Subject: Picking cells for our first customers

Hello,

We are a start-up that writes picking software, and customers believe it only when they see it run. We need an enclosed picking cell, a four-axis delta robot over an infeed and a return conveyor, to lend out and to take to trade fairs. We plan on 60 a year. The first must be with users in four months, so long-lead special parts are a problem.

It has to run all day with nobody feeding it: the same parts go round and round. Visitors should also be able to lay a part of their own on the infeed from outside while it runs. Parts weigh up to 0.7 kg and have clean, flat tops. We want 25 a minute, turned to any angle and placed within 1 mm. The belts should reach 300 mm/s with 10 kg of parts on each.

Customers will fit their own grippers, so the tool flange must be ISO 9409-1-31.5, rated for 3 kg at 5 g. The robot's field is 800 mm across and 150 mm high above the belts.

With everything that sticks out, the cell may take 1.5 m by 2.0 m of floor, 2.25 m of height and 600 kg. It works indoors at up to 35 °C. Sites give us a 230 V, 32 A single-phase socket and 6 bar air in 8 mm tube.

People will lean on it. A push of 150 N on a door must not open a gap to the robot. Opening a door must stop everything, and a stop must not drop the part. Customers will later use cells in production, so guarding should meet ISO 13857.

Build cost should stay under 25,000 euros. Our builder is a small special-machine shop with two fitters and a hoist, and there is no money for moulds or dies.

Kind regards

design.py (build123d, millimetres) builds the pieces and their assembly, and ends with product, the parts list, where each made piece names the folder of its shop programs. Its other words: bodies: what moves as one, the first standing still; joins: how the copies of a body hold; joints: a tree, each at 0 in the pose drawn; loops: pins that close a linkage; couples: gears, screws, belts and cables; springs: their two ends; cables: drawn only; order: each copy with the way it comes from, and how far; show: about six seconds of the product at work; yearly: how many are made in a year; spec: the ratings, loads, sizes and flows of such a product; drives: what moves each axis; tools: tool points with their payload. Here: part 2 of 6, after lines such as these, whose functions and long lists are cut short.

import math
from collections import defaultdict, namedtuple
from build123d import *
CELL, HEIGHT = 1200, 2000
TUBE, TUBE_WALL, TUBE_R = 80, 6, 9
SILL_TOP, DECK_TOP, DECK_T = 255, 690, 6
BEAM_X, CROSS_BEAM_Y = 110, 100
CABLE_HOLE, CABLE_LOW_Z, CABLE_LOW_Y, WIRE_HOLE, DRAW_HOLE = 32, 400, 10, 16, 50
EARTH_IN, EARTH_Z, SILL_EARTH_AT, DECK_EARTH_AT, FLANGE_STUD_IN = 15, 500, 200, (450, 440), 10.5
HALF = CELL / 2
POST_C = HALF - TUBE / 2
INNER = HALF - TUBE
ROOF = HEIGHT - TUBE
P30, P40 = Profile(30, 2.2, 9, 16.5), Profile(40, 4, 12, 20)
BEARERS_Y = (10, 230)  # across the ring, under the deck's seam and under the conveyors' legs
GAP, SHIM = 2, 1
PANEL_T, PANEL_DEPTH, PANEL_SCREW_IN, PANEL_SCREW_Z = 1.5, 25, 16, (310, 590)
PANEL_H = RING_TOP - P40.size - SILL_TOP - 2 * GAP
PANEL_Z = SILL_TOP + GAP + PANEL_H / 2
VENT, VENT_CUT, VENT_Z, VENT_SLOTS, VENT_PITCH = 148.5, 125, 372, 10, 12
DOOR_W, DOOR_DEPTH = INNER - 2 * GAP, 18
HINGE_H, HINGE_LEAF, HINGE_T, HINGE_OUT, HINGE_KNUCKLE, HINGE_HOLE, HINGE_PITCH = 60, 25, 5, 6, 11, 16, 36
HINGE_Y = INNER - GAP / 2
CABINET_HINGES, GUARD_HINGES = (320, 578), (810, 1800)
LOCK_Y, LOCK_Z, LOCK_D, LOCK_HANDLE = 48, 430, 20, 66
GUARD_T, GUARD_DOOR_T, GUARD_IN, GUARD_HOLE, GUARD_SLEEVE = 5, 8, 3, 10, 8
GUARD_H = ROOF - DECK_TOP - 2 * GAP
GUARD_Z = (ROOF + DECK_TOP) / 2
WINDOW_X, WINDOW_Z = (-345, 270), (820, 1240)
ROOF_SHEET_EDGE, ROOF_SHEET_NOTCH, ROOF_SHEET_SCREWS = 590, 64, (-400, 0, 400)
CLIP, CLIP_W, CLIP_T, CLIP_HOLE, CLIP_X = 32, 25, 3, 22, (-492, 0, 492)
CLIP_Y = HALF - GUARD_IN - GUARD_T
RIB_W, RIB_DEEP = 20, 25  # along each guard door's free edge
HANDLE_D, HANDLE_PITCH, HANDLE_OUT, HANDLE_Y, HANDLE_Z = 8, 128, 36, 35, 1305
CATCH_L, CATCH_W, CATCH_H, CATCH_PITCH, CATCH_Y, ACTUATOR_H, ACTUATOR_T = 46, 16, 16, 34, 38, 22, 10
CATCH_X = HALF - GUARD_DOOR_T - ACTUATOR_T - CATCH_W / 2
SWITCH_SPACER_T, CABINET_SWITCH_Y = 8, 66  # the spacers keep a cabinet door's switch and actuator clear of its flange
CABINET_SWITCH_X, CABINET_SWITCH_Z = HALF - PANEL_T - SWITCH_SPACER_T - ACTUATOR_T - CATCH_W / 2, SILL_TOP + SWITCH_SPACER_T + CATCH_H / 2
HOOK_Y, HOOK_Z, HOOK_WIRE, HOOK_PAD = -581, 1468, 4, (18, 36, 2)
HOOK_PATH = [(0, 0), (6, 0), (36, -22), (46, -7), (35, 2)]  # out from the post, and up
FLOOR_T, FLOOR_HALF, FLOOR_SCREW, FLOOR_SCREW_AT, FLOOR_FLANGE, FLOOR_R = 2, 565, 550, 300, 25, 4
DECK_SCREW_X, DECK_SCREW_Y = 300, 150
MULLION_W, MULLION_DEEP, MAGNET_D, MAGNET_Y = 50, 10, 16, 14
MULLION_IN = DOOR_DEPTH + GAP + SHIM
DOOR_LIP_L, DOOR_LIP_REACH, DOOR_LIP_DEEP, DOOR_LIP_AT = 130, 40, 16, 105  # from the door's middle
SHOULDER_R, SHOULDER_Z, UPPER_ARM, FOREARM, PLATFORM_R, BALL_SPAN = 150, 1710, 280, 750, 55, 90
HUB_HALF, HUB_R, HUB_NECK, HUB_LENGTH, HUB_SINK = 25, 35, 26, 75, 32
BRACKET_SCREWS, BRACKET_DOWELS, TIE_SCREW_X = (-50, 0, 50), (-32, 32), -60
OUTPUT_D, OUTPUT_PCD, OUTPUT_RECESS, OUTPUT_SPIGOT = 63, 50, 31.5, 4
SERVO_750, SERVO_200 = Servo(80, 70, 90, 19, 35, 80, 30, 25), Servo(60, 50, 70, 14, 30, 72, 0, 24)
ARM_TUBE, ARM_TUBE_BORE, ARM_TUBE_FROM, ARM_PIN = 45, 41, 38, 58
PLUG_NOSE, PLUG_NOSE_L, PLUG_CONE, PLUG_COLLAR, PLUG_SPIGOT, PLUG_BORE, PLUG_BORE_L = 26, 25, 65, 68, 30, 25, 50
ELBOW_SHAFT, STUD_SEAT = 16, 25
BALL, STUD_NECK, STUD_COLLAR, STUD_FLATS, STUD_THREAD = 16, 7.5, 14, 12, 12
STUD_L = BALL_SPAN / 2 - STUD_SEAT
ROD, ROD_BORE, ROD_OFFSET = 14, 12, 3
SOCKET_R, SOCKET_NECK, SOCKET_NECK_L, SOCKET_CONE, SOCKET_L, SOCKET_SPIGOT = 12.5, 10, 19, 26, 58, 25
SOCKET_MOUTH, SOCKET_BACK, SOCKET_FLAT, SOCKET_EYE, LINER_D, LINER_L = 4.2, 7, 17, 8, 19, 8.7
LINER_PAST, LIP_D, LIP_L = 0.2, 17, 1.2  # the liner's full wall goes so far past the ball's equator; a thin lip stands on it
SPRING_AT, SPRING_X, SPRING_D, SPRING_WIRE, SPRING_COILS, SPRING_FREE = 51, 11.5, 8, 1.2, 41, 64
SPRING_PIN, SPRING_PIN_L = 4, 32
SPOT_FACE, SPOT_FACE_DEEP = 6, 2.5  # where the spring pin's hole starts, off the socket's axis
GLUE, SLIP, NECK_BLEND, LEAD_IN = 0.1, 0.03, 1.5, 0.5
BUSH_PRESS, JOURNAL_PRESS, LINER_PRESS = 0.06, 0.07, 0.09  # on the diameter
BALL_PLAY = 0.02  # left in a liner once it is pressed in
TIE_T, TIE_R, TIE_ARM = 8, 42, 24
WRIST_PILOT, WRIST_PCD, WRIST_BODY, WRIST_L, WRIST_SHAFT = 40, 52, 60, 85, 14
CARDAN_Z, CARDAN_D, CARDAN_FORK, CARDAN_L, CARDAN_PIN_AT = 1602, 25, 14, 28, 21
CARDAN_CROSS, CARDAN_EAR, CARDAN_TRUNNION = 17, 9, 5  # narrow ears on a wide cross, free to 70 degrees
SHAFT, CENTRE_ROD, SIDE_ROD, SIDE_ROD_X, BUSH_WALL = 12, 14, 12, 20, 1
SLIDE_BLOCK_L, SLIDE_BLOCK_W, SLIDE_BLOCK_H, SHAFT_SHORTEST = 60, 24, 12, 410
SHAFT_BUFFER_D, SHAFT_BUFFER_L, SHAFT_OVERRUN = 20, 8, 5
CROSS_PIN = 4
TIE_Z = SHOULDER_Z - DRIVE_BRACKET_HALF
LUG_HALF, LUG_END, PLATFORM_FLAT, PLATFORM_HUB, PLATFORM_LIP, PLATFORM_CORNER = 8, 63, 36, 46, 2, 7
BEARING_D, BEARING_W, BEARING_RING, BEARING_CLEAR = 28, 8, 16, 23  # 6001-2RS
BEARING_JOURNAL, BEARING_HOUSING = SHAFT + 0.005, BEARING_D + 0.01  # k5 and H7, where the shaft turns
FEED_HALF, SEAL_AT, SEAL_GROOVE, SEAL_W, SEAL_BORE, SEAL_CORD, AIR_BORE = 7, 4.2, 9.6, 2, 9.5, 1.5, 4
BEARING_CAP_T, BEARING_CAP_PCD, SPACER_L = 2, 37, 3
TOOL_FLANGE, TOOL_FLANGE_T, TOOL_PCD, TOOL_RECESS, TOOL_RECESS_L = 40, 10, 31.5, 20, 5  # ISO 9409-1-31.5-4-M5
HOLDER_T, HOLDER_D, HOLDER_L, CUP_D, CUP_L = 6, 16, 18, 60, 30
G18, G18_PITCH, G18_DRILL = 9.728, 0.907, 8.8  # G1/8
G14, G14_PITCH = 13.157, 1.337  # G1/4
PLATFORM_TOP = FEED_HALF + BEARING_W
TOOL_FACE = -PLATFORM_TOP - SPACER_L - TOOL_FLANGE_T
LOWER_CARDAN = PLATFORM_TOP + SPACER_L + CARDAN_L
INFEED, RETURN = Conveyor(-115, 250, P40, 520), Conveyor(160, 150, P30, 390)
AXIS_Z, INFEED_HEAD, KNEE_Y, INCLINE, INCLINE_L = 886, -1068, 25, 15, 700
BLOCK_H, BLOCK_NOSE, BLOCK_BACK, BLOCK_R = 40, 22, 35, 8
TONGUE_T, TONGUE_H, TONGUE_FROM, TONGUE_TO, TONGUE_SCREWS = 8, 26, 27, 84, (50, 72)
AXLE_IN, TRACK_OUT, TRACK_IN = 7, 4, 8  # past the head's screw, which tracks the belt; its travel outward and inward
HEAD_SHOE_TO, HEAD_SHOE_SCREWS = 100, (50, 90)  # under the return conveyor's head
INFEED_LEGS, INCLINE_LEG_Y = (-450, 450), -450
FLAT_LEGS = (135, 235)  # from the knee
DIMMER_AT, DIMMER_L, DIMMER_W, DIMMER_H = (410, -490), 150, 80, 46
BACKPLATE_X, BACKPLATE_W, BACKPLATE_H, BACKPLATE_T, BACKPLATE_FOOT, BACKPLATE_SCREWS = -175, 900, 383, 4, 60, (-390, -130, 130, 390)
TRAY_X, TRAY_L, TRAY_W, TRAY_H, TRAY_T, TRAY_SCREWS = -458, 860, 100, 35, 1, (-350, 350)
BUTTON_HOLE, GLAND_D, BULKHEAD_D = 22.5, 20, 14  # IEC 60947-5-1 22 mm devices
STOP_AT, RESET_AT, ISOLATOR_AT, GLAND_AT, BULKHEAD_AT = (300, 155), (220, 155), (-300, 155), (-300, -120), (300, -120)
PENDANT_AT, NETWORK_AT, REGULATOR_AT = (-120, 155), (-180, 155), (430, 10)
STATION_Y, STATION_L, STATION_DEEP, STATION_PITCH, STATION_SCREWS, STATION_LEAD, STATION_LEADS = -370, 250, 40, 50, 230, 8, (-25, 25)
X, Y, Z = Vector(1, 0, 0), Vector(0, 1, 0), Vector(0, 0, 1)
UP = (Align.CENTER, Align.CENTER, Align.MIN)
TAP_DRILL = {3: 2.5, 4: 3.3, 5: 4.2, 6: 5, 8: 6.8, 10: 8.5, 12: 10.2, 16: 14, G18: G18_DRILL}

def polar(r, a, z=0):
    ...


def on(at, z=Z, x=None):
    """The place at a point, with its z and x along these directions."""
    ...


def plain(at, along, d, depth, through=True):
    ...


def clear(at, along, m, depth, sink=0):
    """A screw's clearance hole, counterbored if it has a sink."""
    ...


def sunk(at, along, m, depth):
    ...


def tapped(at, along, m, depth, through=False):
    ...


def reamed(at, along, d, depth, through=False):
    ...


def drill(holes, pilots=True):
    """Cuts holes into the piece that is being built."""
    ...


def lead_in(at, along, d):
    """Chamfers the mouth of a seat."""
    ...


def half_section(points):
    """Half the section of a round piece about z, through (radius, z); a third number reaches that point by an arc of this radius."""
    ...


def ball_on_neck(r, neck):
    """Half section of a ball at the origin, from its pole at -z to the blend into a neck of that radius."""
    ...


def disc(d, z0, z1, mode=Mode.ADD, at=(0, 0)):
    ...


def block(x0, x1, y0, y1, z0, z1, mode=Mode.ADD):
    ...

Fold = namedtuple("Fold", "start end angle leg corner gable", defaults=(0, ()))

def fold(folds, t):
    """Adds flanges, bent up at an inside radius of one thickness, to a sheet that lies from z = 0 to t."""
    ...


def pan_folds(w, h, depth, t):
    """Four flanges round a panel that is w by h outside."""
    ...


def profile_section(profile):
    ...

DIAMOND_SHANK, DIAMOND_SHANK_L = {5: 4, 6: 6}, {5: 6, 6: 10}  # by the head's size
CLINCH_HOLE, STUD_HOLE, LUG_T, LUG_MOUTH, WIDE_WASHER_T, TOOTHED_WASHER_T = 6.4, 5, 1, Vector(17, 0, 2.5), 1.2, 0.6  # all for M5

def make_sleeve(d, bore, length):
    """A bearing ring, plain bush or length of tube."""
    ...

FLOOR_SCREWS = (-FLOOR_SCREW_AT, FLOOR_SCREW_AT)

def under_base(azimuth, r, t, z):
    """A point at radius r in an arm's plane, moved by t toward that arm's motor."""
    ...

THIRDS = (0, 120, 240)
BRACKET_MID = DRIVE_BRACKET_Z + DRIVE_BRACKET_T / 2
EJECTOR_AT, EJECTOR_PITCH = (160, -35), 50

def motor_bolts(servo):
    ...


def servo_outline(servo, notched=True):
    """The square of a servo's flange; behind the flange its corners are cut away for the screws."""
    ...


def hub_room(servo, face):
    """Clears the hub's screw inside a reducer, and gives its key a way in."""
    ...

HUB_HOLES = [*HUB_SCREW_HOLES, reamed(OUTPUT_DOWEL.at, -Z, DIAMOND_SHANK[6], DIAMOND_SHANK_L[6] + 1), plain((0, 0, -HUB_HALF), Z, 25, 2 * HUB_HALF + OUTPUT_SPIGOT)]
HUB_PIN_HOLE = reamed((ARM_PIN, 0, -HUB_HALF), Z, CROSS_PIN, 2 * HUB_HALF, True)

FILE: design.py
def make_arm_hub():
    with BuildPart() as hub:
        with BuildSketch() as outline:
            Circle(HUB_R)
            Rectangle(HUB_LENGTH, 2 * HUB_NECK, align=(Align.MIN, Align.CENTER))
            fillet([v for v in outline.vertices() if 0 < v.X < HUB_R], 20)
        extrude(amount=HUB_HALF, both=True)
        disc(OUTPUT_RECESS - SLIP, HUB_HALF, HUB_HALF + OUTPUT_SPIGOT)
        chamfer(hub.edges().sort_by(Axis.Z)[-1], 0.5)
        drill([*HUB_HOLES, HUB_PIN_HOLE, plain((HUB_LENGTH, 0, 0), -X, ARM_TUBE + GLUE, HUB_LENGTH - ARM_TUBE_FROM, False)])
        lead_in(X * HUB_LENGTH, -X, ARM_TUBE + GLUE)
    return hub.part


ARM_TUBE_L = UPPER_ARM - PLUG_COLLAR - ARM_TUBE_FROM


def make_arm_tube():
    with BuildPart() as tube:
        with BuildSketch():
            Circle(ARM_TUBE / 2)
            Circle(ARM_TUBE_BORE / 2, mode=Mode.SUBTRACT)
        extrude(amount=ARM_TUBE_L)
        drill([plain((-ARM_TUBE / 2, 0, ARM_PIN - ARM_TUBE_FROM), X, CROSS_PIN, ARM_TUBE), plain((0, -ARM_TUBE / 2, ARM_TUBE_L - PLUG_SPIGOT / 2), Y, CROSS_PIN, ARM_TUBE)])
    return tube.part


def cross_pin_hole(z, width):
    return reamed((0, -width / 2, z), Y, CROSS_PIN, width, True)


PLUG_END, PLUG_PIN = -PLUG_COLLAR - PLUG_SPIGOT, -PLUG_COLLAR - PLUG_SPIGOT / 2  # the pin keeps the elbow's axis parallel to the shoulder's
PLUG_NOSE_WALL = [(0, PLUG_NOSE / 2), (PLUG_NOSE / 2, 0, PLUG_NOSE / 2), (PLUG_NOSE / 2, -PLUG_NOSE_L), (ARM_TUBE / 2, -PLUG_CONE), (ARM_TUBE / 2, -PLUG_COLLAR)]
PLUG_SPIGOT_WALL = [((ARM_TUBE_BORE - GLUE) / 2, -PLUG_COLLAR), ((ARM_TUBE_BORE - GLUE) / 2, PLUG_END + 1), ((ARM_TUBE_BORE - GLUE) / 2 - 1, PLUG_END)]
PLUG_HOLES = [cross_pin_hole(0, PLUG_NOSE), cross_pin_hole(PLUG_PIN, ARM_TUBE_BORE), reamed((-PLUG_NOSE / 2, 0, 0), X, ELBOW_SHAFT, PLUG_NOSE, True)]


def make_elbow_plug():
    """z runs outward along the arm, from the elbow's axis."""
    with BuildPart() as plug:
        revolve(half_section([*PLUG_NOSE_WALL, *PLUG_SPIGOT_WALL, (PLUG_BORE / 2, PLUG_END), (PLUG_BORE / 2, PLUG_END + PLUG_BORE_L), (0, PLUG_END + PLUG_BORE_L)]))
        drill(PLUG_HOLES)
    return plug.part


ELBOW_SHAFT_HOLES = [tapped((0, 0, s * STUD_SEAT), Z * -s, 8, STUD_THREAD + 4) for s in (1, -1)]


def make_elbow_shaft():
    with BuildPart() as shaft:
        Cylinder((ELBOW_SHAFT - SLIP) / 2, 2 * STUD_SEAT)
        chamfer(shaft.edges().filter_by(GeomType.CIRCLE), 0.5)
        drill([*ELBOW_SHAFT_HOLES, cross_pin_hole(0, ELBOW_SHAFT)])
    return shaft.part


STUD_COLLAR_AT, STUD_END, STUD_RELIEF, STUD_RELIEF_L = STUD_L - 5, STUD_L + STUD_THREAD, 6.4, 2.5
STUD_BALL_WALL = [*ball_on_neck(BALL / 2, STUD_NECK / 2), (STUD_NECK / 2, STUD_COLLAR_AT - 4), (STUD_COLLAR / 2, STUD_COLLAR_AT)]


def make_ball_stud():
    with BuildPart() as stud:
        revolve(half_section([
            *STUD_BALL_WALL, (STUD_COLLAR / 2, STUD_L), (STUD_RELIEF / 2, STUD_L), (STUD_RELIEF / 2, STUD_L + STUD_RELIEF_L), (4, STUD_L + STUD_RELIEF_L),
            (4, STUD_END - 0.8), (3.2, STUD_END), (0, STUD_END)]))
        for s in (1, -1):
            block(s * STUD_FLATS / 2, s * BALL, -BALL, BALL, STUD_COLLAR_AT - 4, STUD_L, Mode.SUBTRACT)
    return stud.part


SOCKET_HEAD_WALL = [*ball_on_neck(SOCKET_R, SOCKET_NECK / 2), (SOCKET_NECK / 2, SOCKET_NECK_L), (ROD / 2, SOCKET_CONE)]
SOCKET_SHANK_WALL = [
    (ROD / 2, SOCKET_L), ((ROD_BORE - GLUE) / 2, SOCKET_L), ((ROD_BORE - GLUE) / 2, SOCKET_L + SOCKET_SPIGOT - 1), ((ROD_BORE - GLUE) / 2 - 0.5, SOCKET_L + SOCKET_SPIGOT)]
SOCKET_SPOT_FACE = plain((-ROD / 2, -ROD_OFFSET, SPRING_AT), X, SPOT_FACE, SPOT_FACE_DEEP, False)
SOCKET_PIN_HOLE = reamed(SOCKET_SPOT_FACE.at + X * SPOT_FACE_DEEP, X, SPRING_PIN, ROD - SPOT_FACE_DEEP, True)


def make_socket():
    """z runs along the rod; the cup opens toward -y, where the ball's centre lies off the rod's axis."""
    with BuildPart() as socket:
        revolve(half_section([*SOCKET_HEAD_WALL, *SOCKET_SHANK_WALL, (0, SOCKET_L + SOCKET_SPIGOT)]))
        block(-BALL, BALL, -BALL, -SOCKET_MOUTH, -BALL, SOCKET_FLAT, Mode.SUBTRACT)
        block(-BALL, BALL, SOCKET_BACK, BALL, -BALL, SOCKET_FLAT, Mode.SUBTRACT)
        drill([plain(Y * -SOCKET_MOUTH, Y, d, depth) for d, depth in ((LINER_D, LINER_L), (SOCKET_EYE, BALL))] + [SOCKET_SPOT_FACE, SOCKET_PIN_HOLE])
        lead_in(Y * -SOCKET_MOUTH, Y, LINER_D)
    return socket.part


LINER_R = (BALL + LINER_PRESS + BALL_PLAY) / 2  # the press fit closes it onto the ball
LINER_MOUTH, LINER_BACK = -LINER_PAST - LIP_L, ROD_OFFSET - SOCKET_MOUTH + LINER_L
LINER_SEAT = [(SOCKET_EYE / 2, math.sqrt(LINER_R**2 - SOCKET_EYE**2 / 4)), (math.sqrt(LINER_R**2 - LINER_MOUTH**2), LINER_MOUTH, LINER_R)]
LINER_WALL = [(LIP_D / 2, LINER_MOUTH), (LIP_D / 2, -LINER_PAST), ((LINER_D + LINER_PRESS) / 2, -LINER_PAST)]


def make_liner():
    """The ball's centre is the origin, and the seat opens toward -z. The socket backs the seat to past its equator, so the rod's force only squeezes it.
    The lip bears none of that force: it clicks over the ball, and keeps the rod on while its springs are hooked."""
    r = LINER_WALL[-1][0]
    with BuildPart() as liner:
        revolve(half_section([(SOCKET_EYE / 2, LINER_BACK), *LINER_SEAT, *LINER_WALL, (r, LINER_BACK - LEAD_IN), (r - LEAD_IN, LINER_BACK)]))
    return liner.part


def make_spring_pin():
    """Grooved pin with a neck for a spring's hook near each end."""
    with BuildPart() as pin:
        Cylinder(SPRING_PIN / 2, SPRING_PIN_L)
        chamfer(pin.edges().filter_by(GeomType.CIRCLE), 0.4)
        with Locations((0, 0, SPRING_X), (0, 0, -SPRING_X)):
            Torus(SPRING_PIN / 2 + 0.1, 0.9, mode=Mode.SUBTRACT)
    return pin.part


SPRING_L = BALL_SPAN - SPRING_PIN


def make_rod_spring():
    return make_sleeve(SPRING_D, SPRING_D - 2 * SPRING_WIRE, SPRING_L)


# ================================================================ fourth axis
TIE_BRACKET_HOLES = [clear(under_base(a, SHOULDER_R + TIE_SCREW_X, BRACKET_MID, -TIE_T), Z, 6, TIE_T) for a in THIRDS]
TIE_REDUCER_HOLES = [clear(polar(WRIST_PCD / 2, a, -TIE_T), Z, 5, TIE_T) for a in range(0, 360, 90)]


def make_tie_plate():
    """Ties the three brackets together and carries the fourth drive."""
    with BuildPart() as plate:
        with BuildSketch() as outline:
            Circle(TIE_R)
            for hole in TIE_BRACKET_HOLES:
                SlotCenterPoint((hole.at.X / 2, hole.at.Y / 2), (hole.at.X, hole.at.Y), TIE_ARM)
            fillet([v for v in outline.vertices() if abs(math.hypot(v.X, v.Y) - TIE_R) < 0.01 and abs(v.Y) > 0.01], 15)
            Circle(WRIST_PILOT / 2, mode=Mode.SUBTRACT)
        extrude(amount=-TIE_T)
        lead_in((0, 0, 0), -Z, WRIST_PILOT)
        drill(TIE_BRACKET_HOLES + TIE_REDUCER_HOLES)
    return plate.part


WRIST_CARRIER = (18, 40)
WRIST_THREADS = [
    *[tapped((h.at.X, h.at.Y, 0), Z, 5, 11) for h in TIE_REDUCER_HOLES],
    *[tapped(p + Z * WRIST_L, -Z, 5, 12) for p in motor_bolts(SERVO_200)],
]


def make_wrist_reducer_housing():
    with BuildPart() as housing:
        disc(WRIST_PILOT - SLIP, -3, 0)
        disc(WRIST_BODY, 0, WRIST_L - SERVO_200.stub)
        extrude(Pos(0, 0, WRIST_L) * servo_outline(SERVO_200, False), amount=-SERVO_200.stub)
        disc(17.1, -3, WRIST_CARRIER[0], Mode.SUBTRACT)
        disc(44.1, WRIST_CARRIER[0] - 0.05, WRIST_CARRIER[1] + 0.05, Mode.SUBTRACT)
        disc(2 * SERVO_200.shaft + 0.1, WRIST_CARRIER[1], WRIST_L, Mode.SUBTRACT)
        disc(SERVO_200.pilot, WRIST_L - 4, WRIST_L, Mode.SUBTRACT)
        hub_room(SERVO_200, WRIST_L)
        drill(WRIST_THREADS, False)
    return housing.part


def make_wrist_reducer_output():
    with BuildPart() as output:
        disc(WRIST_SHAFT, CARDAN_Z + CARDAN_FORK - TIE_Z, 0)
        disc(17, -4, WRIST_CARRIER[0])
        disc(44, *WRIST_CARRIER)
        disc(SERVO_200.shaft + 1, WRIST_CARRIER[0] + 6, WRIST_CARRIER[1], Mode.SUBTRACT)
        drill([cross_pin_hole(CARDAN_Z + CARDAN_PIN_AT - TIE_Z, WRIST_SHAFT)])
    return output.part


def make_yoke(bore):
    """Half a wide-angle universal joint: the cross's centre is the origin, its pins lie along x, and the hub toward +z."""
    with BuildPart() as yoke:
        with BuildSketch(Plane.YZ):
            SlotCenterPoint((0, CARDAN_FORK / 2), (0, 0), CARDAN_EAR)
        extrude(amount=CARDAN_D, both=True)
        Box(CARDAN_CROSS + 0.1, CARDAN_D, 4 * CARDAN_L, mode=Mode.SUBTRACT)
        block(-CARDAN_D, CARDAN_D, -CARDAN_D, CARDAN_D, CARDAN_FORK, CARDAN_L)
        drill([plain((0, 0, CARDAN_L), -Z, bore, CARDAN_L - CARDAN_FORK), plain((-CARDAN_D, 0, 0), X, CARDAN_TRUNNION + 0.05, 2 * CARDAN_D), cross_pin_hole(CARDAN_PIN_AT, 2 * CARDAN_D)])
        Cylinder(CARDAN_D / 2, 4 * CARDAN_L, rotation=(0, 0, 45), mode=Mode.INTERSECT)
    return yoke.part


def make_cardan_cross():
    with BuildPart() as cross:
        Box(CARDAN_CROSS, CARDAN_CROSS, CARDAN_EAR)
        chamfer(cross.edges().filter_by(Axis.Z), (CARDAN_CROSS - CARDAN_EAR) / 2)
        Cylinder(CARDAN_TRUNNION / 2, CARDAN_D - 1, rotation=(90, 0, 0))
        Cylinder(CARDAN_TRUNNION / 2, CARDAN_D - 1, rotation=(0, 90, 0))
    return cross.part


# Along the telescopic shaft, each from the centre of its own joint.
FOOT_BLOCK_AT = CARDAN_L + 1
HEAD_BLOCK_AT = SHAFT_SHORTEST - SHAFT_OVERRUN - CARDAN_L - SLIDE_BLOCK_H
SLIDER_AT = SHAFT_SHORTEST - FOOT_BLOCK_AT - 2 * SLIDE_BLOCK_H - SHAFT_BUFFER_L
SHAFT_LONGEST = HEAD_BLOCK_AT - SHAFT_BUFFER_L + SLIDER_AT
SIDE_ROD_L = HEAD_BLOCK_AT + SLIDE_BLOCK_H - FOOT_BLOCK_AT


def rod_end(d, seat, z, length):
    """A rod's end, turned over this length to go into a reamed hole; a negative length points down."""
    lead = math.copysign(0.5, length)
    return [(seat / 2 - 0.5, z), (seat / 2, z + lead), (seat / 2, z + length), (d / 2, z + length)]


def shaft_ends(d, block_at):
    """One end is pinned in a yoke, the other in a block."""
    return rod_end(d, d - SLIP, CARDAN_FORK, CARDAN_L - CARDAN_FORK), rod_end(d, SHAFT - SLIP, block_at + SLIDE_BLOCK_H, -SLIDE_BLOCK_H)


def shaft_holes(d, block_at):
    return [cross_pin_hole(CARDAN_PIN_AT, d), cross_pin_hole(block_at + SLIDE_BLOCK_H / 2, SHAFT)]


SIDE_ROD_ENDS = rod_end(SIDE_ROD, SIDE_ROD - GLUE, 0, SLIDE_BLOCK_H), rod_end(SIDE_ROD, SIDE_ROD - GLUE, SIDE_ROD_L, -SLIDE_BLOCK_H)
SIDE_ROD_HOLES = [cross_pin_hole(z, SIDE_ROD) for z in (SLIDE_BLOCK_H / 2, SIDE_ROD_L - SLIDE_BLOCK_H / 2)]


def make_pinned_rod(ends, holes):
    low, high = ends
    with BuildPart() as rod:
        revolve(half_section([(0, low[0][1]), *low, *high[::-1], (0, high[0][1])]))
        drill(holes)
    return rod.part


def make_centre_rod():
    return make_pinned_rod(shaft_ends(CENTRE_ROD, SLIDER_AT), shaft_holes(CENTRE_ROD, SLIDER_AT))


def make_stub_shaft():
    return make_pinned_rod(shaft_ends(SHAFT, FOOT_BLOCK_AT), shaft_holes(SHAFT, FOOT_BLOCK_AT))


def make_side_rod():
    return make_pinned_rod(SIDE_ROD_ENDS, SIDE_ROD_HOLES)


def slide_block_holes(middle, sides, pinned):
    holes = [reamed((x, 0, SLIDE_BLOCK_H), -Z, d, SLIDE_BLOCK_H, True) for x, d in ((0, middle), (SIDE_ROD_X, sides), (-SIDE_ROD_X, sides))]
    return holes + [reamed((x, -SLIDE_BLOCK_W / 2, SLIDE_BLOCK_H / 2), Y, CROSS_PIN, SLIDE_BLOCK_W, True) for x in pinned]


HEAD_BLOCK_HOLES = slide_block_holes(CENTRE_ROD + 2 * BUSH_WALL, SIDE_ROD, (-SIDE_ROD_X, SIDE_ROD_X))
SLIDER_HOLES = slide_block_holes(SHAFT, SIDE_ROD + 2 * BUSH_WALL, (0,))
FOOT_BLOCK_HOLES = slide_block_holes(SHAFT, SIDE_ROD, (-SIDE_ROD_X, 0, SIDE_ROD_X))


def make_slide_block(holes):
    with BuildPart() as slide:
        with BuildSketch():
            RectangleRounded(SLIDE_BLOCK_L, SLIDE_BLOCK_W, 6)
        extrude(amount=SLIDE_BLOCK_H)
        drill(holes)
    return slide.part


def make_head_block():
    return make_slide_block(HEAD_BLOCK_HOLES)


def make_slider():
    return make_slide_block(SLIDER_HOLES)


def make_foot_block():
    return make_slide_block(FOOT_BLOCK_HOLES)


# ================================================================ platform and tool
PORT_AZIMUTH = 60
BEARING_CAP_HOLES = [clear(polar(BEARING_CAP_PCD / 2, a, BEARING_CAP_T), -Z, 3, BEARING_CAP_T) for a in THIRDS]
PLATFORM_CAP_HOLES = [tapped((h.at.X, h.at.Y, PLATFORM_TOP), -Z, 3, 8) for h in BEARING_CAP_HOLES]
PLATFORM_STUD_HOLES = [tapped(under_base(a, PLATFORM_R, s * STUD_SEAT, 0), polar(s, a + 90), 8, STUD_THREAD + 4) for a in THIRDS for s in (1, -1)]
PLATFORM_PORT = [tapped(polar(PLATFORM_FLAT, PORT_AZIMUTH), polar(-1, PORT_AZIMUTH), 5, 7),
                 plain(polar(PLATFORM_FLAT, PORT_AZIMUTH), polar(-1, PORT_AZIMUTH), TAP_DRILL[5], PLATFORM_FLAT - SHAFT)]


def make_platform():
    with BuildPart() as platform:
        with BuildSketch() as outline:
            RegularPolygon(PLATFORM_FLAT, 3, major_radius=False)
            with PolarLocations(0, 3):
                Rectangle(LUG_END, 2 * STUD_SEAT, align=(Align.MIN, Align.CENTER))
            RegularPolygon(LUG_END, 3, major_radius=False, rotation=60, mode=Mode.INTERSECT)
            fillet([v for v in outline.vertices() if math.hypot(v.X, v.Y) < PLATFORM_R], PLATFORM_CORNER)
        extrude(amount=LUG_HALF, both=True)
        disc(PLATFORM_HUB, -PLATFORM_TOP - PLATFORM_LIP, PLATFORM_TOP)
        disc(BEARING_HOUSING, -PLATFORM_TOP, PLATFORM_TOP, Mode.SUBTRACT)
        disc(BEARING_CLEAR, -PLATFORM_TOP - PLATFORM_LIP, 0, Mode.SUBTRACT)
        lead_in(Z * PLATFORM_TOP, -Z, BEARING_HOUSING)
        drill(PLATFORM_CAP_HOLES + PLATFORM_STUD_HOLES + PLATFORM_PORT)
    return platform.part


FEED_D, FEED_BORE, FEED_RELIEF, FEED_GROOVE = BEARING_D - SLIP, SHAFT + 0.1, 0.5, 24
FEED_HOLES = [plain((FEED_GROOVE / 2, 0, 0), -X, 3, FEED_GROOVE / 2)]


def make_feed_ring():
    """Spaces the spindle's bearings, and leads the vacuum in between its two O-rings; the groove meets the port however the ring is turned."""
    with BuildPart() as ring:
        Cylinder(FEED_D / 2, 2 * FEED_HALF)
        disc(FEED_BORE, -FEED_HALF, FEED_HALF, Mode.SUBTRACT)
        disc(BEARING_CLEAR, FEED_HALF - FEED_RELIEF, FEED_HALF, Mode.SUBTRACT)
        disc(BEARING_CLEAR, -FEED_HALF, FEED_RELIEF - FEED_HALF, Mode.SUBTRACT)
        chamfer([e for e in ring.edges().filter_by(GeomType.CIRCLE) if abs(e.radius - BEARING_CLEAR / 2) > 1], 0.4)
        revolve(half_section([(FEED_GROOVE / 2, -AIR_BORE / 2), (FEED_D, -AIR_BORE / 2), (FEED_D, AIR_BORE / 2), (FEED_GROOVE / 2, AIR_BORE / 2)]), mode=Mode.SUBTRACT)
        drill(FEED_HOLES)
    return ring.part


def make_bearing_cap():
    with BuildPart() as cap:
        with BuildSketch():
            Circle(PLATFORM_HUB / 2)
            Circle(BEARING_CLEAR / 2, mode=Mode.SUBTRACT)
        extrude(amount=BEARING_CAP_T)
        drill(BEARING_CAP_HOLES)
    return cap.part


def make_spacer():
    return make_sleeve(BEARING_RING, SHAFT + 0.1, SPACER_L)


def bearing_journal(end, seat, shoulder, d=BEARING_JOURNAL):
    """A shaft from its end inward: a slip fit up to the bearing's seat, the seat, and the shoulder for the inner ring."""
    slip, lead = (SHAFT - SLIP) / 2, LEAD_IN
    return [(slip - lead, end), (slip, end - lead), (slip, seat + 2 * lead), (d / 2, seat), (d / 2, shoulder), (BEARING_RING / 2, shoulder)]


SPINDLE_TOP = LOWER_CARDAN - CARDAN_FORK
SPINDLE_GROOVES = [(SEAL_AT, SEAL_W), (0, 3), (-SEAL_AT, SEAL_W)]
SPINDLE_WALL = [
    *bearing_journal(SPINDLE_TOP, PLATFORM_TOP, -PLATFORM_TOP), (BEARING_RING / 2, TOOL_FACE + TOOL_FLANGE_T),
    (TOOL_FLANGE / 2 - 0.5, TOOL_FACE + TOOL_FLANGE_T), (TOOL_FLANGE / 2, TOOL_FACE + TOOL_FLANGE_T - 0.5), (TOOL_FLANGE / 2, TOOL_FACE + 0.5), (TOOL_FLANGE / 2 - 0.5, TOOL_FACE)]
SPINDLE_HOLES = [
    *[tapped(polar(TOOL_PCD / 2, a, TOOL_FACE), Z, 5, TOOL_FLANGE_T, True) for a in range(45, 360, 90)],
    reamed((TOOL_PCD / 2, 0, TOOL_FACE), Z, 5, 6), cross_pin_hole(LOWER_CARDAN - CARDAN_PIN_AT, SHAFT), plain((0, -SHAFT / 2, 0), Y, 2.5, SHAFT)]
SPINDLE_AIR_L = 2 - TOOL_FACE


def make_spindle():
    with BuildPart() as spindle:
        revolve(half_section([(0, SPINDLE_TOP), *SPINDLE_WALL, (TOOL_RECESS / 2 + 0.5, TOOL_FACE), (TOOL_RECESS / 2, TOOL_FACE + 0.5), (TOOL_RECESS / 2, TOOL_FACE + TOOL_RECESS_L), (0, TOOL_FACE + TOOL_RECESS_L)]))
        for z, w in SPINDLE_GROOVES:
            revolve(half_section([(SEAL_GROOVE / 2, z - w / 2), (SHAFT, z - w / 2), (SHAFT, z + w / 2), (SEAL_GROOVE / 2, z + w / 2)]), mode=Mode.SUBTRACT)
        drill([plain((0, 0, TOOL_FACE), Z, AIR_BORE, SPINDLE_AIR_L, False), *SPINDLE_HOLES])
    return spindle.part


HOLDER_SPIGOT, HOLDER_SEAL, HOLDER_SEAL_L = TOOL_RECESS_L - 0.1, 13, 1.1
HOLDER_SCREW_HOLES = [clear((h.at.X, h.at.Y, -HOLDER_T), Z, 5, HOLDER_T) for h in SPINDLE_HOLES[:4]]
HOLDER_HOLES = [*HOLDER_SCREW_HOLES, reamed((TOOL_PCD / 2, 0, -HOLDER_T), Z, DIAMOND_SHANK[5], HOLDER_T, True)]
HOLDER_PORT = tapped((0, 0, -HOLDER_L), Z, G18, 9)
HOLDER_TOP_WALL = [((TOOL_RECESS - SLIP) / 2 - 0.5, HOLDER_SPIGOT), ((TOOL_RECESS - SLIP) / 2, HOLDER_SPIGOT - 0.5), ((TOOL_RECESS - SLIP) / 2, 0), (TOOL_FLANGE / 2, 0)]
HOLDER_STEM_WALL = [(TOOL_FLANGE / 2, -HOLDER_T), (HOLDER_D / 2, -HOLDER_T), (HOLDER_D / 2, 0.5 - HOLDER_L), (HOLDER_D / 2 - 0.5, -HOLDER_L)]


def make_cup_holder():
    with BuildPart() as holder:
        revolve(half_section([(AIR_BORE / 2, HOLDER_SPIGOT), *HOLDER_TOP_WALL, *HOLDER_STEM_WALL, (AIR_BORE / 2, -HOLDER_L)]))
        disc(HOLDER_SEAL, HOLDER_SPIGOT - HOLDER_SEAL_L, HOLDER_SPIGOT, Mode.SUBTRACT)
        drill([*HOLDER_HOLES, HOLDER_PORT])
    return holder.part


def make_suction_cup():
    r, waist = CUP_D / 2, 0.35 * CUP_D
    with BuildPart() as cup:
        revolve(half_section([(2, 7), (G18 / 2, 7), (G18 / 2, 0), (8, 0), (8, -6), (waist, -7), (r - 1, -14), (waist, -21), (r, 1 - CUP_L), (r, -CUP_L), (r - 1.5, -CUP_L),
                              (waist - 2.5, -21), (r - 3.5, -14), (waist - 1, -8.5), (2, -8.5)]))
    return cup.part


HOSE, HOSE_OFF = 6, 5.5  # from the tube that carries it, to its centre


def make_hose_clip(d, across):
    """Its saddle lies on a tube along z; the hose passes at +y, turned by this angle."""
    with BuildPart() as clip:
        block(-5, 5, d / 4, d / 2 + HOSE_OFF + HOSE / 2 + 1.5, -5, 5)
        fillet(clip.edges().group_by(Axis.Y)[-1], 1.5)
        Cylinder(d / 2 + 0.02, d, mode=Mode.SUBTRACT)
        with Locations(Pos(0, d / 2 + HOSE_OFF) * Rot(0, across, 0)):
            Cylinder(HOSE / 2 + 0.2, d, mode=Mode.SUBTRACT)
    return clip.part


FITTING_MOUTH = Vector(18, 0, 10)


def make_elbow_fitting():
    """Push-in elbow, M5 to 6 mm tube, which leaves along +x."""
    with BuildPart() as fitting:
        disc(5, -4, 0)
        disc(9, 0, 15)
        with Locations(on(FITTING_MOUTH, -X)):
            Cylinder(5, FITTING_MOUTH.X, align=UP)
        drill([plain((0, 0, -4), Z, 2.5, 15), plain(FITTING_MOUTH, -X, 2.5, FITTING_MOUTH.X), plain(FITTING_MOUTH, -X, HOSE, 11)])
    return fitting.part


EJECTOR_L, EJECTOR_W, EJECTOR_H = 64, 22, 48
EJECTOR_HOLES = [clear((0, y, 5), -Z, 4, 5) for y in (-EJECTOR_PITCH / 2, EJECTOR_PITCH / 2)]
EJECTOR_SUPPLY, EJECTOR_VACUUM, EJECTOR_LEAD = Vector(-EJECTOR_W / 2 - 8, 0, 27), Vector(0, 0, EJECTOR_H + 8), Vector(0, EJECTOR_PITCH / 2 - 6, 40)
EJECTOR_BLOW_LEAD = EJECTOR_LEAD - Z * 12


def make_ejector():
    with BuildPart() as ejector:
        Box(EJECTOR_W, EJECTOR_L, 5, align=UP)
        Box(EJECTOR_W, EJECTOR_PITCH - 12, EJECTOR_H, align=UP)
        with Locations(on(EJECTOR_SUPPLY, X), on(EJECTOR_VACUUM, -Z)):
            Cylinder(7, 10, align=UP)
        drill(EJECTOR_HOLES)
    return ejector.part


# ================================================================ cabinet; a panel's outside is z = 0, its y is up
def make_profile(profile, length, holes=()):
    with BuildPart() as bar:
        extrude(profile_section(profile), amount=length)
        drill(holes)
    return bar.part


DECK_PROFILE_L, BEARER_L = 2 * (INNER - SHIM), CELL - 2 * P40.size - SHIM
STATION_PROFILE_HOLES = [plain((P40.size / 2, 0, DECK_PROFILE_L / 2 + STATION_Y + y), -X, STATION_LEAD, P40.size) for y in STATION_LEADS]  # for the control station's leads


def make_deck_profile():
    return make_profile(P40, DECK_PROFILE_L)


def make_station_profile():
    return make_profile(P40, DECK_PROFILE_L, STATION_PROFILE_HOLES)


def make_deck_bearer():
    return make_profile(P40, BEARER_L)


BACKPLATE_FOOT_HOLE = BACKPLATE_FOOT - 18
FLOOR_HOLES = [clear((x, s * FLOOR_SCREW, 0), Z, 5, FLOOR_T) for x in FLOOR_SCREWS for s in (-1, 1)]
FLOOR_NUT_HOLES = [plain((x, y, FLOOR_T), -Z, CLINCH_HOLE, FLOOR_T) for x, ys in ((BACKPLATE_X + BACKPLATE_FOOT_HOLE, BACKPLATE_SCREWS), (TRAY_X, TRAY_SCREWS)) for y in ys]
FLOOR_EDGE, FLOOR_SPAN = INNER - GAP - 2 * FLOOR_T, INNER - 2 * GAP
FLOOR_FOLDS = [Fold((s * FLOOR_EDGE, -s * FLOOR_SPAN), (s * FLOOR_EDGE, s * FLOOR_SPAN), 90, FLOOR_FLANGE - 2 * FLOOR_T, FLOOR_R) for s in (-1, 1)]


def make_floor():
    """z points down; the flanges stiffen the edges that span from sill to sill."""
    with BuildPart() as floor:
        with BuildSketch():
            RectangleRounded(2 * FLOOR_EDGE, 2 * FLOOR_HALF, FLOOR_R)
        extrude(amount=FLOOR_T)
        fold(FLOOR_FOLDS, FLOOR_T)
        drill(FLOOR_HOLES + FLOOR_NUT_HOLES)
    return floor.part


INFEED_LEG_X = [INFEED.x + s * (INFEED.gap / 2 + P40.size + P30.size / 2) for s in (-1, 1)]
RETURN_RAIL_X = [RETURN.x + s * (RETURN.gap + P30.size) / 2 for s in (-1, 1)]
LEG_WASHER = 1.6
INCLINE_LEG_X = RETURN_RAIL_X[1] + P30.size + LEG_WASHER

LEG_FEET = [*[(x, y) for x in INFEED_LEG_X for y in INFEED_LEGS], *[(x, KNEE_Y + y) for x in RETURN_RAIL_X for y in FLAT_LEGS], (INCLINE_LEG_X, INCLINE_LEG_Y)]
# Each lead through the deck has a sealing grommet of its own, and none lies over a device
GROMMETS = {"dimmer": (410, -380), "sensor": (-70, 400), "infeed motor": (-70, 490), "encoder": (0, 490), "return motor": (145, 490),
            "left doors": (-500, -CATCH_Y), "right doors": (500, -CATCH_Y)}
DIMMER_HOLES = [clear((s * (DIMMER_L / 2 - 6), 0, 3), -Z, 4, 3) for s in (-1, 1)]


def deck_earth_hole(side):
    return tapped((-side * DECK_EARTH_AT[0], side * DECK_EARTH_AT[1], 0), Z, 5, DECK_T, True)


def deck_holes(side):
    """Holes of the front (-1) or the rear (1) half: its own screws, the legs' screws, and the rest."""
    ring = HALF - P40.size / 2
    screwed = [clear((s * x, side * y, DECK_T), -Z, 5, DECK_T) for s in (-1, 1) for x, y in ((DECK_SCREW_X, ring), (ring, DECK_SCREW_Y))]
    screwed += [clear((x, BEARERS_Y[0], DECK_T), -Z, 5, DECK_T) for x in (-DECK_SCREW_X, 0, DECK_SCREW_X) if side > 0]
    legs = [clear((x, y, 0), Z, 8, DECK_T) for x, y in LEG_FEET if y * side > 0]
    rest = [
        deck_earth_hole(side),
        *[tapped((x, side * (CLIP_Y - CLIP_HOLE), DECK_T), -Z, 5, DECK_T, True) for x in CLIP_X],
        *[tapped((s * CATCH_X, side * CATCH_Y + dy, DECK_T), -Z, 4, DECK_T, True) for s in (-1, 1) for dy in (-CATCH_PITCH / 2, CATCH_PITCH / 2)],
        *[plain((x, y, DECK_T), -Z, WIRE_HOLE, DECK_T) for x, y in GROMMETS.values() if y * side > 0],
        *[tapped((DIMMER_AT[0] + h.at.X, DIMMER_AT[1], DECK_T), -Z, 4, DECK_T, True) for h in DIMMER_HOLES if side < 0]]
    return screwed, legs, rest


def make_deck(side):
    edge = INNER - GAP / 2
    with BuildPart() as deck:
        with BuildSketch() as outline:
            with Locations((0, side * (edge + 0.25) / 2)):
                Rectangle(CELL, edge - 0.25)
            with Locations((0, side * (HALF + 0.25) / 2)):
                Rectangle(2 * edge, HALF - 0.25)
            fillet([v for v in outline.vertices() if max(abs(v.X), abs(v.Y)) > edge + 1], 2)
        extrude(amount=DECK_T)
        drill(sum(deck_holes(side), []))
    return deck.part


def make_front_deck():
    return make_deck(-1)


def make_rear_deck():
    return make_deck(1)


def flange_stud_hole(width, hand=1):
    """For the earth stud, in a side flange of a panel or door"""
    return plain((hand * width / 2, 0, FLANGE_STUD_IN), X * -hand, STUD_HOLE, PANEL_T)


PANEL_W = 2 * (INNER - SHIM)
PANEL_STUD_HOLE = flange_stud_hole(PANEL_W)
PANEL_FOLDS = pan_folds(PANEL_W, PANEL_H, PANEL_DEPTH, PANEL_T)
PANEL_SCREW_HOLES = [clear((s * (PANEL_W / 2 - PANEL_T), z - PANEL_Z, PANEL_SCREW_IN), X * s, 5, PANEL_T) for s in (-1, 1) for z in PANEL_SCREW_Z]
REGULATOR_W, REGULATOR_H, REGULATOR_DEEP, REGULATOR_T, REGULATOR_PITCH = 42, 130, 55, 3, 146
REGULATOR_HOLES = [clear((0, s * REGULATOR_PITCH / 2, REGULATOR_T), -Z, 5, REGULATOR_T) for s in (1, -1)]
REGULATOR_PORTS = [tapped((s * REGULATOR_W / 2, REGULATOR_W / 2, REGULATOR_DEEP / 2), X * -s, G14, 10) for s in (1, -1)]  # outlet, inlet
REGULATOR_NUT_HOLES = [plain(Vector(*REGULATOR_AT, PANEL_T) + Y * h.at.Y, -Z, CLINCH_HOLE, PANEL_T) for h in REGULATOR_HOLES]
REAR_PANEL_HOLES = [
    *[plain(at, Z, BUTTON_HOLE, PANEL_T) for at in (STOP_AT, RESET_AT, ISOLATOR_AT)],
    *[plain(at, Z, GLAND_D + 0.5, PANEL_T) for at in (GLAND_AT, PENDANT_AT, NETWORK_AT)],
    plain(BULKHEAD_AT, Z, BULKHEAD_D + 0.5, PANEL_T), *REGULATOR_NUT_HOLES]


def make_panel(holes):
    with BuildPart() as panel:
        with BuildSketch():
            Rectangle(PANEL_W - 4 * PANEL_T, PANEL_H - 4 * PANEL_T)
            with Locations((0, VENT_Z - PANEL_Z)):
                Rectangle(VENT_CUT, VENT_CUT, mode=Mode.SUBTRACT)
        extrude(amount=PANEL_T)
        fold(PANEL_FOLDS, PANEL_T)
        drill([*PANEL_SCREW_HOLES, PANEL_STUD_HOLE, *holes])
    return panel.part


def make_front_panel():
    return make_panel([])


def make_rear_panel():
    return make_panel(REAR_PANEL_HOLES)


FAN, FAN_DEEP, FILTER_DEEP = 120, 38, 18


def make_vent(fan):
    """Louvred grille and filter tray, which clip into a 125 square cut-out."""
    tray = VENT_CUT - 0.4
    with BuildPart() as vent:
        with BuildSketch():
            RectangleRounded(VENT, VENT, 4)
        extrude(amount=-6)
        chamfer(vent.edges().group_by(Axis.Z)[0], 2.5)
        Box(tray, tray, FILTER_DEEP, align=UP)
        with BuildSketch(Plane.XZ):
            for s in (-1, 1):
                Polygon(*[(s * tray / 2, PANEL_T), (s * (tray / 2 + 0.8), PANEL_T), (s * tray / 2, PANEL_T + 6)][::s], align=None)
        extrude(amount=15, both=True)
        block(2 - tray / 2, tray / 2 - 2, 2 - tray / 2, tray / 2 - 2, 0, FILTER_DEEP - 2, Mode.SUBTRACT)
        with BuildSketch():
            with GridLocations(1, VENT_PITCH, 1, VENT_SLOTS):
                Rectangle(tray - 8, VENT_PITCH / 2)
        extrude(amount=-6.5, dir=(0, -0.35, 1), mode=Mode.SUBTRACT)
        if fan:
            block(-FAN / 2, FAN / 2, -FAN / 2, FAN / 2, FILTER_DEEP, FILTER_DEEP + FAN_DEEP)
        disc(FAN - 5, 0, FILTER_DEEP + FAN_DEEP, Mode.SUBTRACT)
        if fan:
            disc(46, FILTER_DEEP + 4, FILTER_DEEP + FAN_DEEP)
            with Locations((0, 0, FILTER_DEEP + FAN_DEEP - 1.5)):
                Box(FAN, 5, 3)
                Box(5, FAN, 3)
            for k in range(5):
                with Locations(Rot(0, 0, 72 * k) * Pos(35, 0, FILTER_DEEP + 18) * Rot(35, 0, 0)):
                    Box(38, 30, 1.5)
    return vent.part


DOOR_FOLDS = pan_folds(DOOR_W, PANEL_H, DOOR_DEPTH, PANEL_T)
DOOR_Y = INNER / 2
DOOR_HINGE_X = HINGE_Y - HINGE_HOLE - DOOR_Y


def hinge_holes(hand, heights, middle, t):
    """hand 1: the hinges are at the door's +x."""
    return [clear((hand * DOOR_HINGE_X, z + dz - middle, t), -Z, 5, t) for z in heights for dz in (-HINGE_PITCH / 2, HINGE_PITCH / 2)]


LOCK_HOLE = plain((LOCK_Y - DOOR_Y, LOCK_Z - PANEL_Z), Z, LOCK_D + 0.3, PANEL_T)
PLAIN_DOOR_HOLES = hinge_holes(-1, CABINET_HINGES, PANEL_Z, PANEL_T)
LOCK_DOOR_HOLES = [*hinge_holes(1, CABINET_HINGES, PANEL_Z, PANEL_T), LOCK_HOLE]
LOCK_SWITCH_HOLES = [clear((CABINET_SWITCH_Y - DOOR_Y + dx, CABINET_SWITCH_Z - PANEL_Z, 0), Z, 4, PANEL_T) for dx in (-CATCH_PITCH / 2, CATCH_PITCH / 2)]


def make_cabinet_door(holes):
    with BuildPart() as door:
        with BuildSketch():
            Rectangle(DOOR_W - 4 * PANEL_T, PANEL_H - 4 * PANEL_T)
        extrude(amount=PANEL_T)
        fold(DOOR_FOLDS, PANEL_T)
        drill(holes)
    return door.part


def make_plain_door():
    return make_cabinet_door([*PLAIN_DOOR_HOLES, flange_stud_hole(DOOR_W, -1)])


def make_lock_door():
    return make_cabinet_door([*LOCK_DOOR_HOLES, *LOCK_SWITCH_HOLES, flange_stud_hole(DOOR_W)])


DOOR_LIP_FOLDS = [Fold((2 * PANEL_T, DOOR_LIP_L / 2), (2 * PANEL_T, -DOOR_LIP_L / 2), 90, DOOR_LIP_DEEP - 2 * PANEL_T, 3)]


def make_door_lip():
    """Its flange, at x = 0, is welded to the plain leaf's edge. It reaches behind the locked leaf, which so holds both shut, and is the plain leaf's grip"""
    with BuildPart() as lip:
        with BuildSketch() as outline:
            with Locations((2 * PANEL_T, 0)):
                Rectangle(DOOR_LIP_REACH - 2 * PANEL_T, DOOR_LIP_L, align=(Align.MIN, Align.CENTER))
            fillet(outline.vertices().group_by(Axis.X)[-1], 6)
        extrude(amount=PANEL_T)
        fold(DOOR_LIP_FOLDS, PANEL_T)
    return lip.part


# A hinge's axis is z; it lies on y = 0, with the frame's leaf toward +x.
HINGE_FRAME_HOLES = [sunk((HINGE_HOLE, HINGE_T, s * HINGE_PITCH / 2), -Y, 5, HINGE_T) for s in (-1, 1)]
HINGE_DOOR_HOLES = [tapped((-HINGE_HOLE, 0, s * HINGE_PITCH / 2), Y, 5, HINGE_T, True) for s in (-1, 1)]


def make_hinge_leaf(side):
    third, pin = HINGE_H / 6, (0, HINGE_OUT)
    with BuildPart() as leaf:
        block(side * GAP / 2, side * HINGE_LEAF, 0, HINGE_T, -HINGE_H / 2, HINGE_H / 2)
        fillet(leaf.edges().filter_by(Axis.Y).group_by(Axis.X)[0 if side < 0 else -1], 4)
        disc(HINGE_KNUCKLE, -HINGE_H / 2, HINGE_H / 2, at=pin)
        for z0, z1 in [(-third - 0.1, third + 0.1)] if side > 0 else [(-HINGE_H, -third), (third, HINGE_H)]:
            block(-HINGE_OUT, HINGE_OUT, -1, 2 * HINGE_OUT, z0, z1, Mode.SUBTRACT)
        disc(5 if side > 0 else 5.1, -HINGE_H / 2, HINGE_H / 2, Mode.ADD if side > 0 else Mode.SUBTRACT, pin)
        drill(HINGE_FRAME_HOLES if side > 0 else HINGE_DOOR_HOLES)
    return leaf.part


LOCK_GRIP, LOCK_SQUARE, CAM_T, CAM_L = MULLION_IN + MULLION_DEEP + SHIM, 8, 3, 42
LOCK_THREAD = tapped((0, 0, LOCK_GRIP + CAM_T), -Z, 5, 12)


def make_lock_housing():
    with BuildPart() as housing:
        disc(30, -5, 0)
        chamfer(housing.edges().sort_by(Axis.Z)[0], 2)
        disc(LOCK_D, 0, LOCK_GRIP - 0.1)
        disc(12.1, -5, LOCK_GRIP, Mode.SUBTRACT)
    return housing.part


def make_lock_handle():
    with BuildPart() as handle:
        with BuildSketch(Plane.XY.offset(-16)):
            SlotOverall(LOCK_HANDLE, 12, rotation=90)
        extrude(amount=-10)
        fillet(handle.edges().group_by(Axis.Z)[0], 3)
        disc(18, -18, -5.1)
        disc(12, -6, LOCK_GRIP)
        block(-LOCK_SQUARE / 2, LOCK_SQUARE / 2, -LOCK_SQUARE / 2, LOCK_SQUARE / 2, LOCK_GRIP, LOCK_GRIP + CAM_T)
        drill([LOCK_THREAD], False)
    return handle.part


def make_lock_cam():
    with BuildPart() as cam:
        with BuildSketch():
            SlotCenterPoint((10 - CAM_L / 2 - 5, 0), (0, 0), 20)
            Rectangle(LOCK_SQUARE + 0.05, LOCK_SQUARE + 0.05, mode=Mode.SUBTRACT)
        extrude(amount=CAM_T)
    return cam.part


def make_pot_magnet():
    with BuildPart() as magnet:
        disc(MAGNET_D, 0, MULLION_IN - PANEL_T)
        disc(5, -8, 0)
    return magnet.part


def make_grommet(hole, membrane=None):
    """For a 6 mm wall; a membrane closes it but for a bore of that size."""
    r, t = hole / 2, TUBE_WALL
    with BuildPart() as grommet:
        revolve(half_section([(r - 2, -2), (r + 1, -2), (r + 1, 0), (r, 0), (r, t), (r + 3, t), (r + 3, t + 2), (r - 2, t + 2)]))
        if membrane is not None:
            disc(hole - 2, t, t + 2)
        if membrane:
            disc(membrane, t, t + 2, Mode.SUBTRACT)
    return grommet.part


def make_hook():
    """x runs out from the post, z is up."""
    wide, high, t = HOOK_PAD
    with BuildPart() as hook:
        with BuildLine(Plane.XZ) as path:
            FilletPolyline(*HOOK_PATH, radius=HOOK_WIRE)
        with BuildSketch(Plane.YZ):
            Circle(HOOK_WIRE / 2)
        sweep(path=path.line)
        with BuildSketch(Plane.YZ):
            RectangleRounded(wide, high, 4)
        extrude(amount=t)
    return hook.part


# ================================================================ guards
CLIP_EDGE = CLIP_T * 2
CLIP_FOLDS = [Fold((CLIP_EDGE, CLIP_W / 2), (CLIP_EDGE, -CLIP_W / 2), 90, CLIP - CLIP_EDGE, 3)]
CLIP_HOLES = [clear((CLIP_HOLE, 0, CLIP_T), -Z, 5, CLIP_T), plain((CLIP_T, 0, CLIP_HOLE), -X, CLINCH_HOLE, CLIP_T)]


def make_guard_clip():
    """Lies on the frame at z = 0; the guard lies against x = 0."""
    with BuildPart() as clip:
        with BuildSketch() as outline:
            with Locations((CLIP_EDGE, 0)):
                Rectangle(CLIP - CLIP_EDGE, CLIP_W, align=(Align.MIN, Align.CENTER))
            fillet(outline.vertices().group_by(Axis.X)[-1], 3)
        extrude(amount=CLIP_T)
        fold(CLIP_FOLDS, CLIP_T)
        drill(CLIP_HOLES)
    return clip.part


# Each clip of the front: where it sits on the frame, and the way that this face looks.
CLIPS = [*[((x, DECK_TOP), Z) for x in CLIP_X], *[((x, ROOF), -Z) for x in CLIP_X], *[((s * INNER, GUARD_Z), X * -s) for s in (-1, 1)]]
GUARD_HOLES = [plain((-x - up.X * CLIP_HOLE, z + up.Z * CLIP_HOLE - GUARD_Z), Z, GUARD_HOLE, GUARD_T) for (x, z), up in CLIPS]


def make_guard(window):
    with BuildPart() as guard:
        with BuildSketch():
            RectangleRounded(2 * (INNER - GAP), GUARD_H, 4)
            if window:
                with Locations((-sum(WINDOW_X) / 2, sum(WINDOW_Z) / 2 - GUARD_Z)):
                    RectangleRounded(WINDOW_X[1] - WINDOW_X[0], WINDOW_Z[1] - WINDOW_Z[0], 8, mode=Mode.SUBTRACT)
        extrude(amount=GUARD_T)
        drill(GUARD_HOLES)
    return guard.part


def make_front_guard():
    return make_guard(True)


def make_rear_guard():
    return make_guard(False)


ROOF_SHEET_HOLES = [plain(p, Z, GUARD_HOLE, GUARD_T) for x in ROOF_SHEET_SCREWS for s in (1, -1) for p in ((x, s * POST_C), (s * POST_C, x))]


def make_roof_sheet():
    """Lies on the roof's tubes, notched round the blind grommets; its outside is z = 0."""
    with BuildPart() as sheet:
        with BuildSketch() as outline:
            Rectangle(2 * ROOF_SHEET_EDGE, 2 * ROOF_SHEET_EDGE)
            with Locations(*[(x, s * POST_C) for x in (-POST_C, -BEAM_X, BEAM_X, POST_C) for s in (-1, 1)]):
                Rectangle(ROOF_SHEET_NOTCH, ROOF_SHEET_NOTCH, mode=Mode.SUBTRACT)
            fillet(outline.vertices(), 6)
        extrude(amount=GUARD_T)
        drill(ROOF_SHEET_HOLES)
    return sheet.part


ACTUATOR_Z = (ROOF - GAP - ACTUATOR_H / 2, DECK_TOP + GAP + ACTUATOR_H / 2)


def guard_door_holes(hand):
    """For the hinges, the handle and the two switches' actuators."""
    handle = [(HANDLE_Y, HANDLE_Z + s * HANDLE_PITCH / 2) for s in (-1, 1)]
    actuators = [(CATCH_Y + s * CATCH_PITCH / 2, z) for z in ACTUATOR_Z for s in (-1, 1)]
    return (hinge_holes(hand, GUARD_HINGES, GUARD_Z, GUARD_DOOR_T),
            [clear((hand * (y - DOOR_Y), z - GUARD_Z, GUARD_DOOR_T), -Z, 4, GUARD_DOOR_T) for y, z in handle],
            [clear((hand * (y - DOOR_Y), z - GUARD_Z, 0), Z, 4, GUARD_DOOR_T) for y, z in actuators])


GUARD_DOOR_HOLES = sum(guard_door_holes(1), [])


def make_guard_door():
    """One leaf serves both hands: it is turned over."""
    with BuildPart() as door:
        with BuildSketch():
            RectangleRounded(DOOR_W, GUARD_H, 4)
        extrude(amount=GUARD_DOOR_T)
        drill(GUARD_DOOR_HOLES)
    return door.part


RIB_L = GUARD_H - 2 * (ACTUATOR_H + GAP)


def make_door_rib():
    """Bonded inside the leaf's free edge, from actuator to actuator, so that a push doesn't bow a slot open between the leaves."""
    with BuildPart() as rib:
        Box(RIB_W, RIB_DEEP, RIB_L)
    return rib.part


HANDLE_THREADS = [tapped((s * HANDLE_PITCH / 2, 0, 0), Z, 4, 12) for s in (-1, 1)]


def make_bow_handle():
    x, z = HANDLE_PITCH / 2, HANDLE_OUT - HANDLE_D / 2
    with BuildPart() as handle:
        with BuildLine(Plane.XZ) as path:
            FilletPolyline((-x, 0), (-x, z), (x, z), (x, 0), radius=10)
        with BuildSketch(Plane(origin=(-x, 0, 0))):
            Circle(HANDLE_D / 2)
        sweep(path=path.line)
        drill(HANDLE_THREADS, False)
    return handle.part


CATCH_HOLES = [clear((s * CATCH_PITCH / 2, 0, CATCH_H), -Z, 4, CATCH_H, 5) for s in (-1, 1)]


def make_door_switch():
    with BuildPart() as switch:
        Box(CATCH_L, CATCH_W, CATCH_H, align=UP)
        fillet(switch.edges().filter_by(Axis.Z), 2)
        drill(CATCH_HOLES)
    return switch.part


ACTUATOR_THREADS = [tapped((s * CATCH_PITCH / 2, 0, 0), Z, 4, ACTUATOR_T - 1) for s in (-1, 1)]


def make_switch_actuator():
    with BuildPart() as actuator:
        with BuildSketch():
            RectangleRounded(CATCH_L, ACTUATOR_H, 3)
        extrude(amount=ACTUATOR_T)
        drill(ACTUATOR_THREADS, False)
    return actuator.part


SWITCH_SPACER_HOLES = [clear((s * CATCH_PITCH / 2, 0, SWITCH_SPACER_T), -Z, 4, SWITCH_SPACER_T) for s in (-1, 1)]


def make_switch_spacer():
    """One lies under a cabinet door's switch, and one under its actuator."""
    with BuildPart() as spacer:
        Box(CATCH_L, CATCH_W, SWITCH_SPACER_T, align=UP)
        drill(SWITCH_SPACER_HOLES)
    return spacer.part


# ================================================================ conveyors; at a roller x runs outward from the rail's inner face, y along the rail
PLATE_SCREW_AT = [(27, 12), (27, -12)]
TONGUE_HOLES = [clear((-TONGUE_T, y, 0), X, 6, TONGUE_T) for y in TONGUE_SCREWS]


def end_block(wide, below):
    """The body that is as wide as the rail, and reaches so far below the roller's axis."""
    with BuildSketch(Plane.YZ) as side:
        with Locations((-BLOCK_NOSE, -below)):
            Rectangle(BLOCK_NOSE + BLOCK_BACK, below + BLOCK_H / 2, align=(Align.MIN, Align.MIN))
        fillet(side.vertices().group_by(Axis.X)[0], BLOCK_R)
    extrude(side.sketch, amount=wide)


def tongue():
    """Lies along the rail's inner face."""
    block(-TONGUE_T, 0, TONGUE_FROM, TONGUE_TO, -TONGUE_H / 2, TONGUE_H / 2)


def tension_hole(conveyor):
    return clear((conveyor.profile.size / 2, -BLOCK_NOSE, 0), Y, 6, BLOCK_NOSE, 6.5)


def axle_slot(deep):
    with BuildSketch(Plane.YZ) as slot:
        with Locations(((TRACK_IN - TRACK_OUT) / 2, 0)):
            SlotCenterToCenter(TRACK_IN + TRACK_OUT, SHAFT + 0.2)
    extrude(slot.sketch, amount=deep, mode=Mode.SUBTRACT)


def make_infeed_tension_block():
    with BuildPart() as tension:
        end_block(P40.size, BLOCK_H / 2)
        tongue()
        axle_slot(P40.size / 2 + AXLE_IN + 0.5)
        drill([*TONGUE_HOLES, tension_hole(INFEED)])
    return tension.part


HEAD_SHOE_HOLES = [clear((P30.size / 2, y, -BLOCK_H / 2), Z, 6, (BLOCK_H - P30.size) / 2) for y in HEAD_SHOE_SCREWS]


def make_return_tension_block():
    """Screwed under the rail by its shoe. The axle's slot goes right through, so that one block serves both sides."""
    with BuildPart() as tension:
        end_block(P30.size, BLOCK_H / 2)
        block(0, P30.size, BLOCK_BACK, HEAD_SHOE_TO, -BLOCK_H / 2, -P30.size / 2)
        axle_slot(P30.size)
        drill([*HEAD_SHOE_HOLES, tension_hole(RETURN)])
    return tension.part


def bearing_block_holes(conveyor):
    wide = conveyor.profile.size
    return [plain((0, 0, 0), X, SHAFT + 2, wide), *[tapped((wide, y, z), -X, 6, 14) for y, z in PLATE_SCREW_AT]]
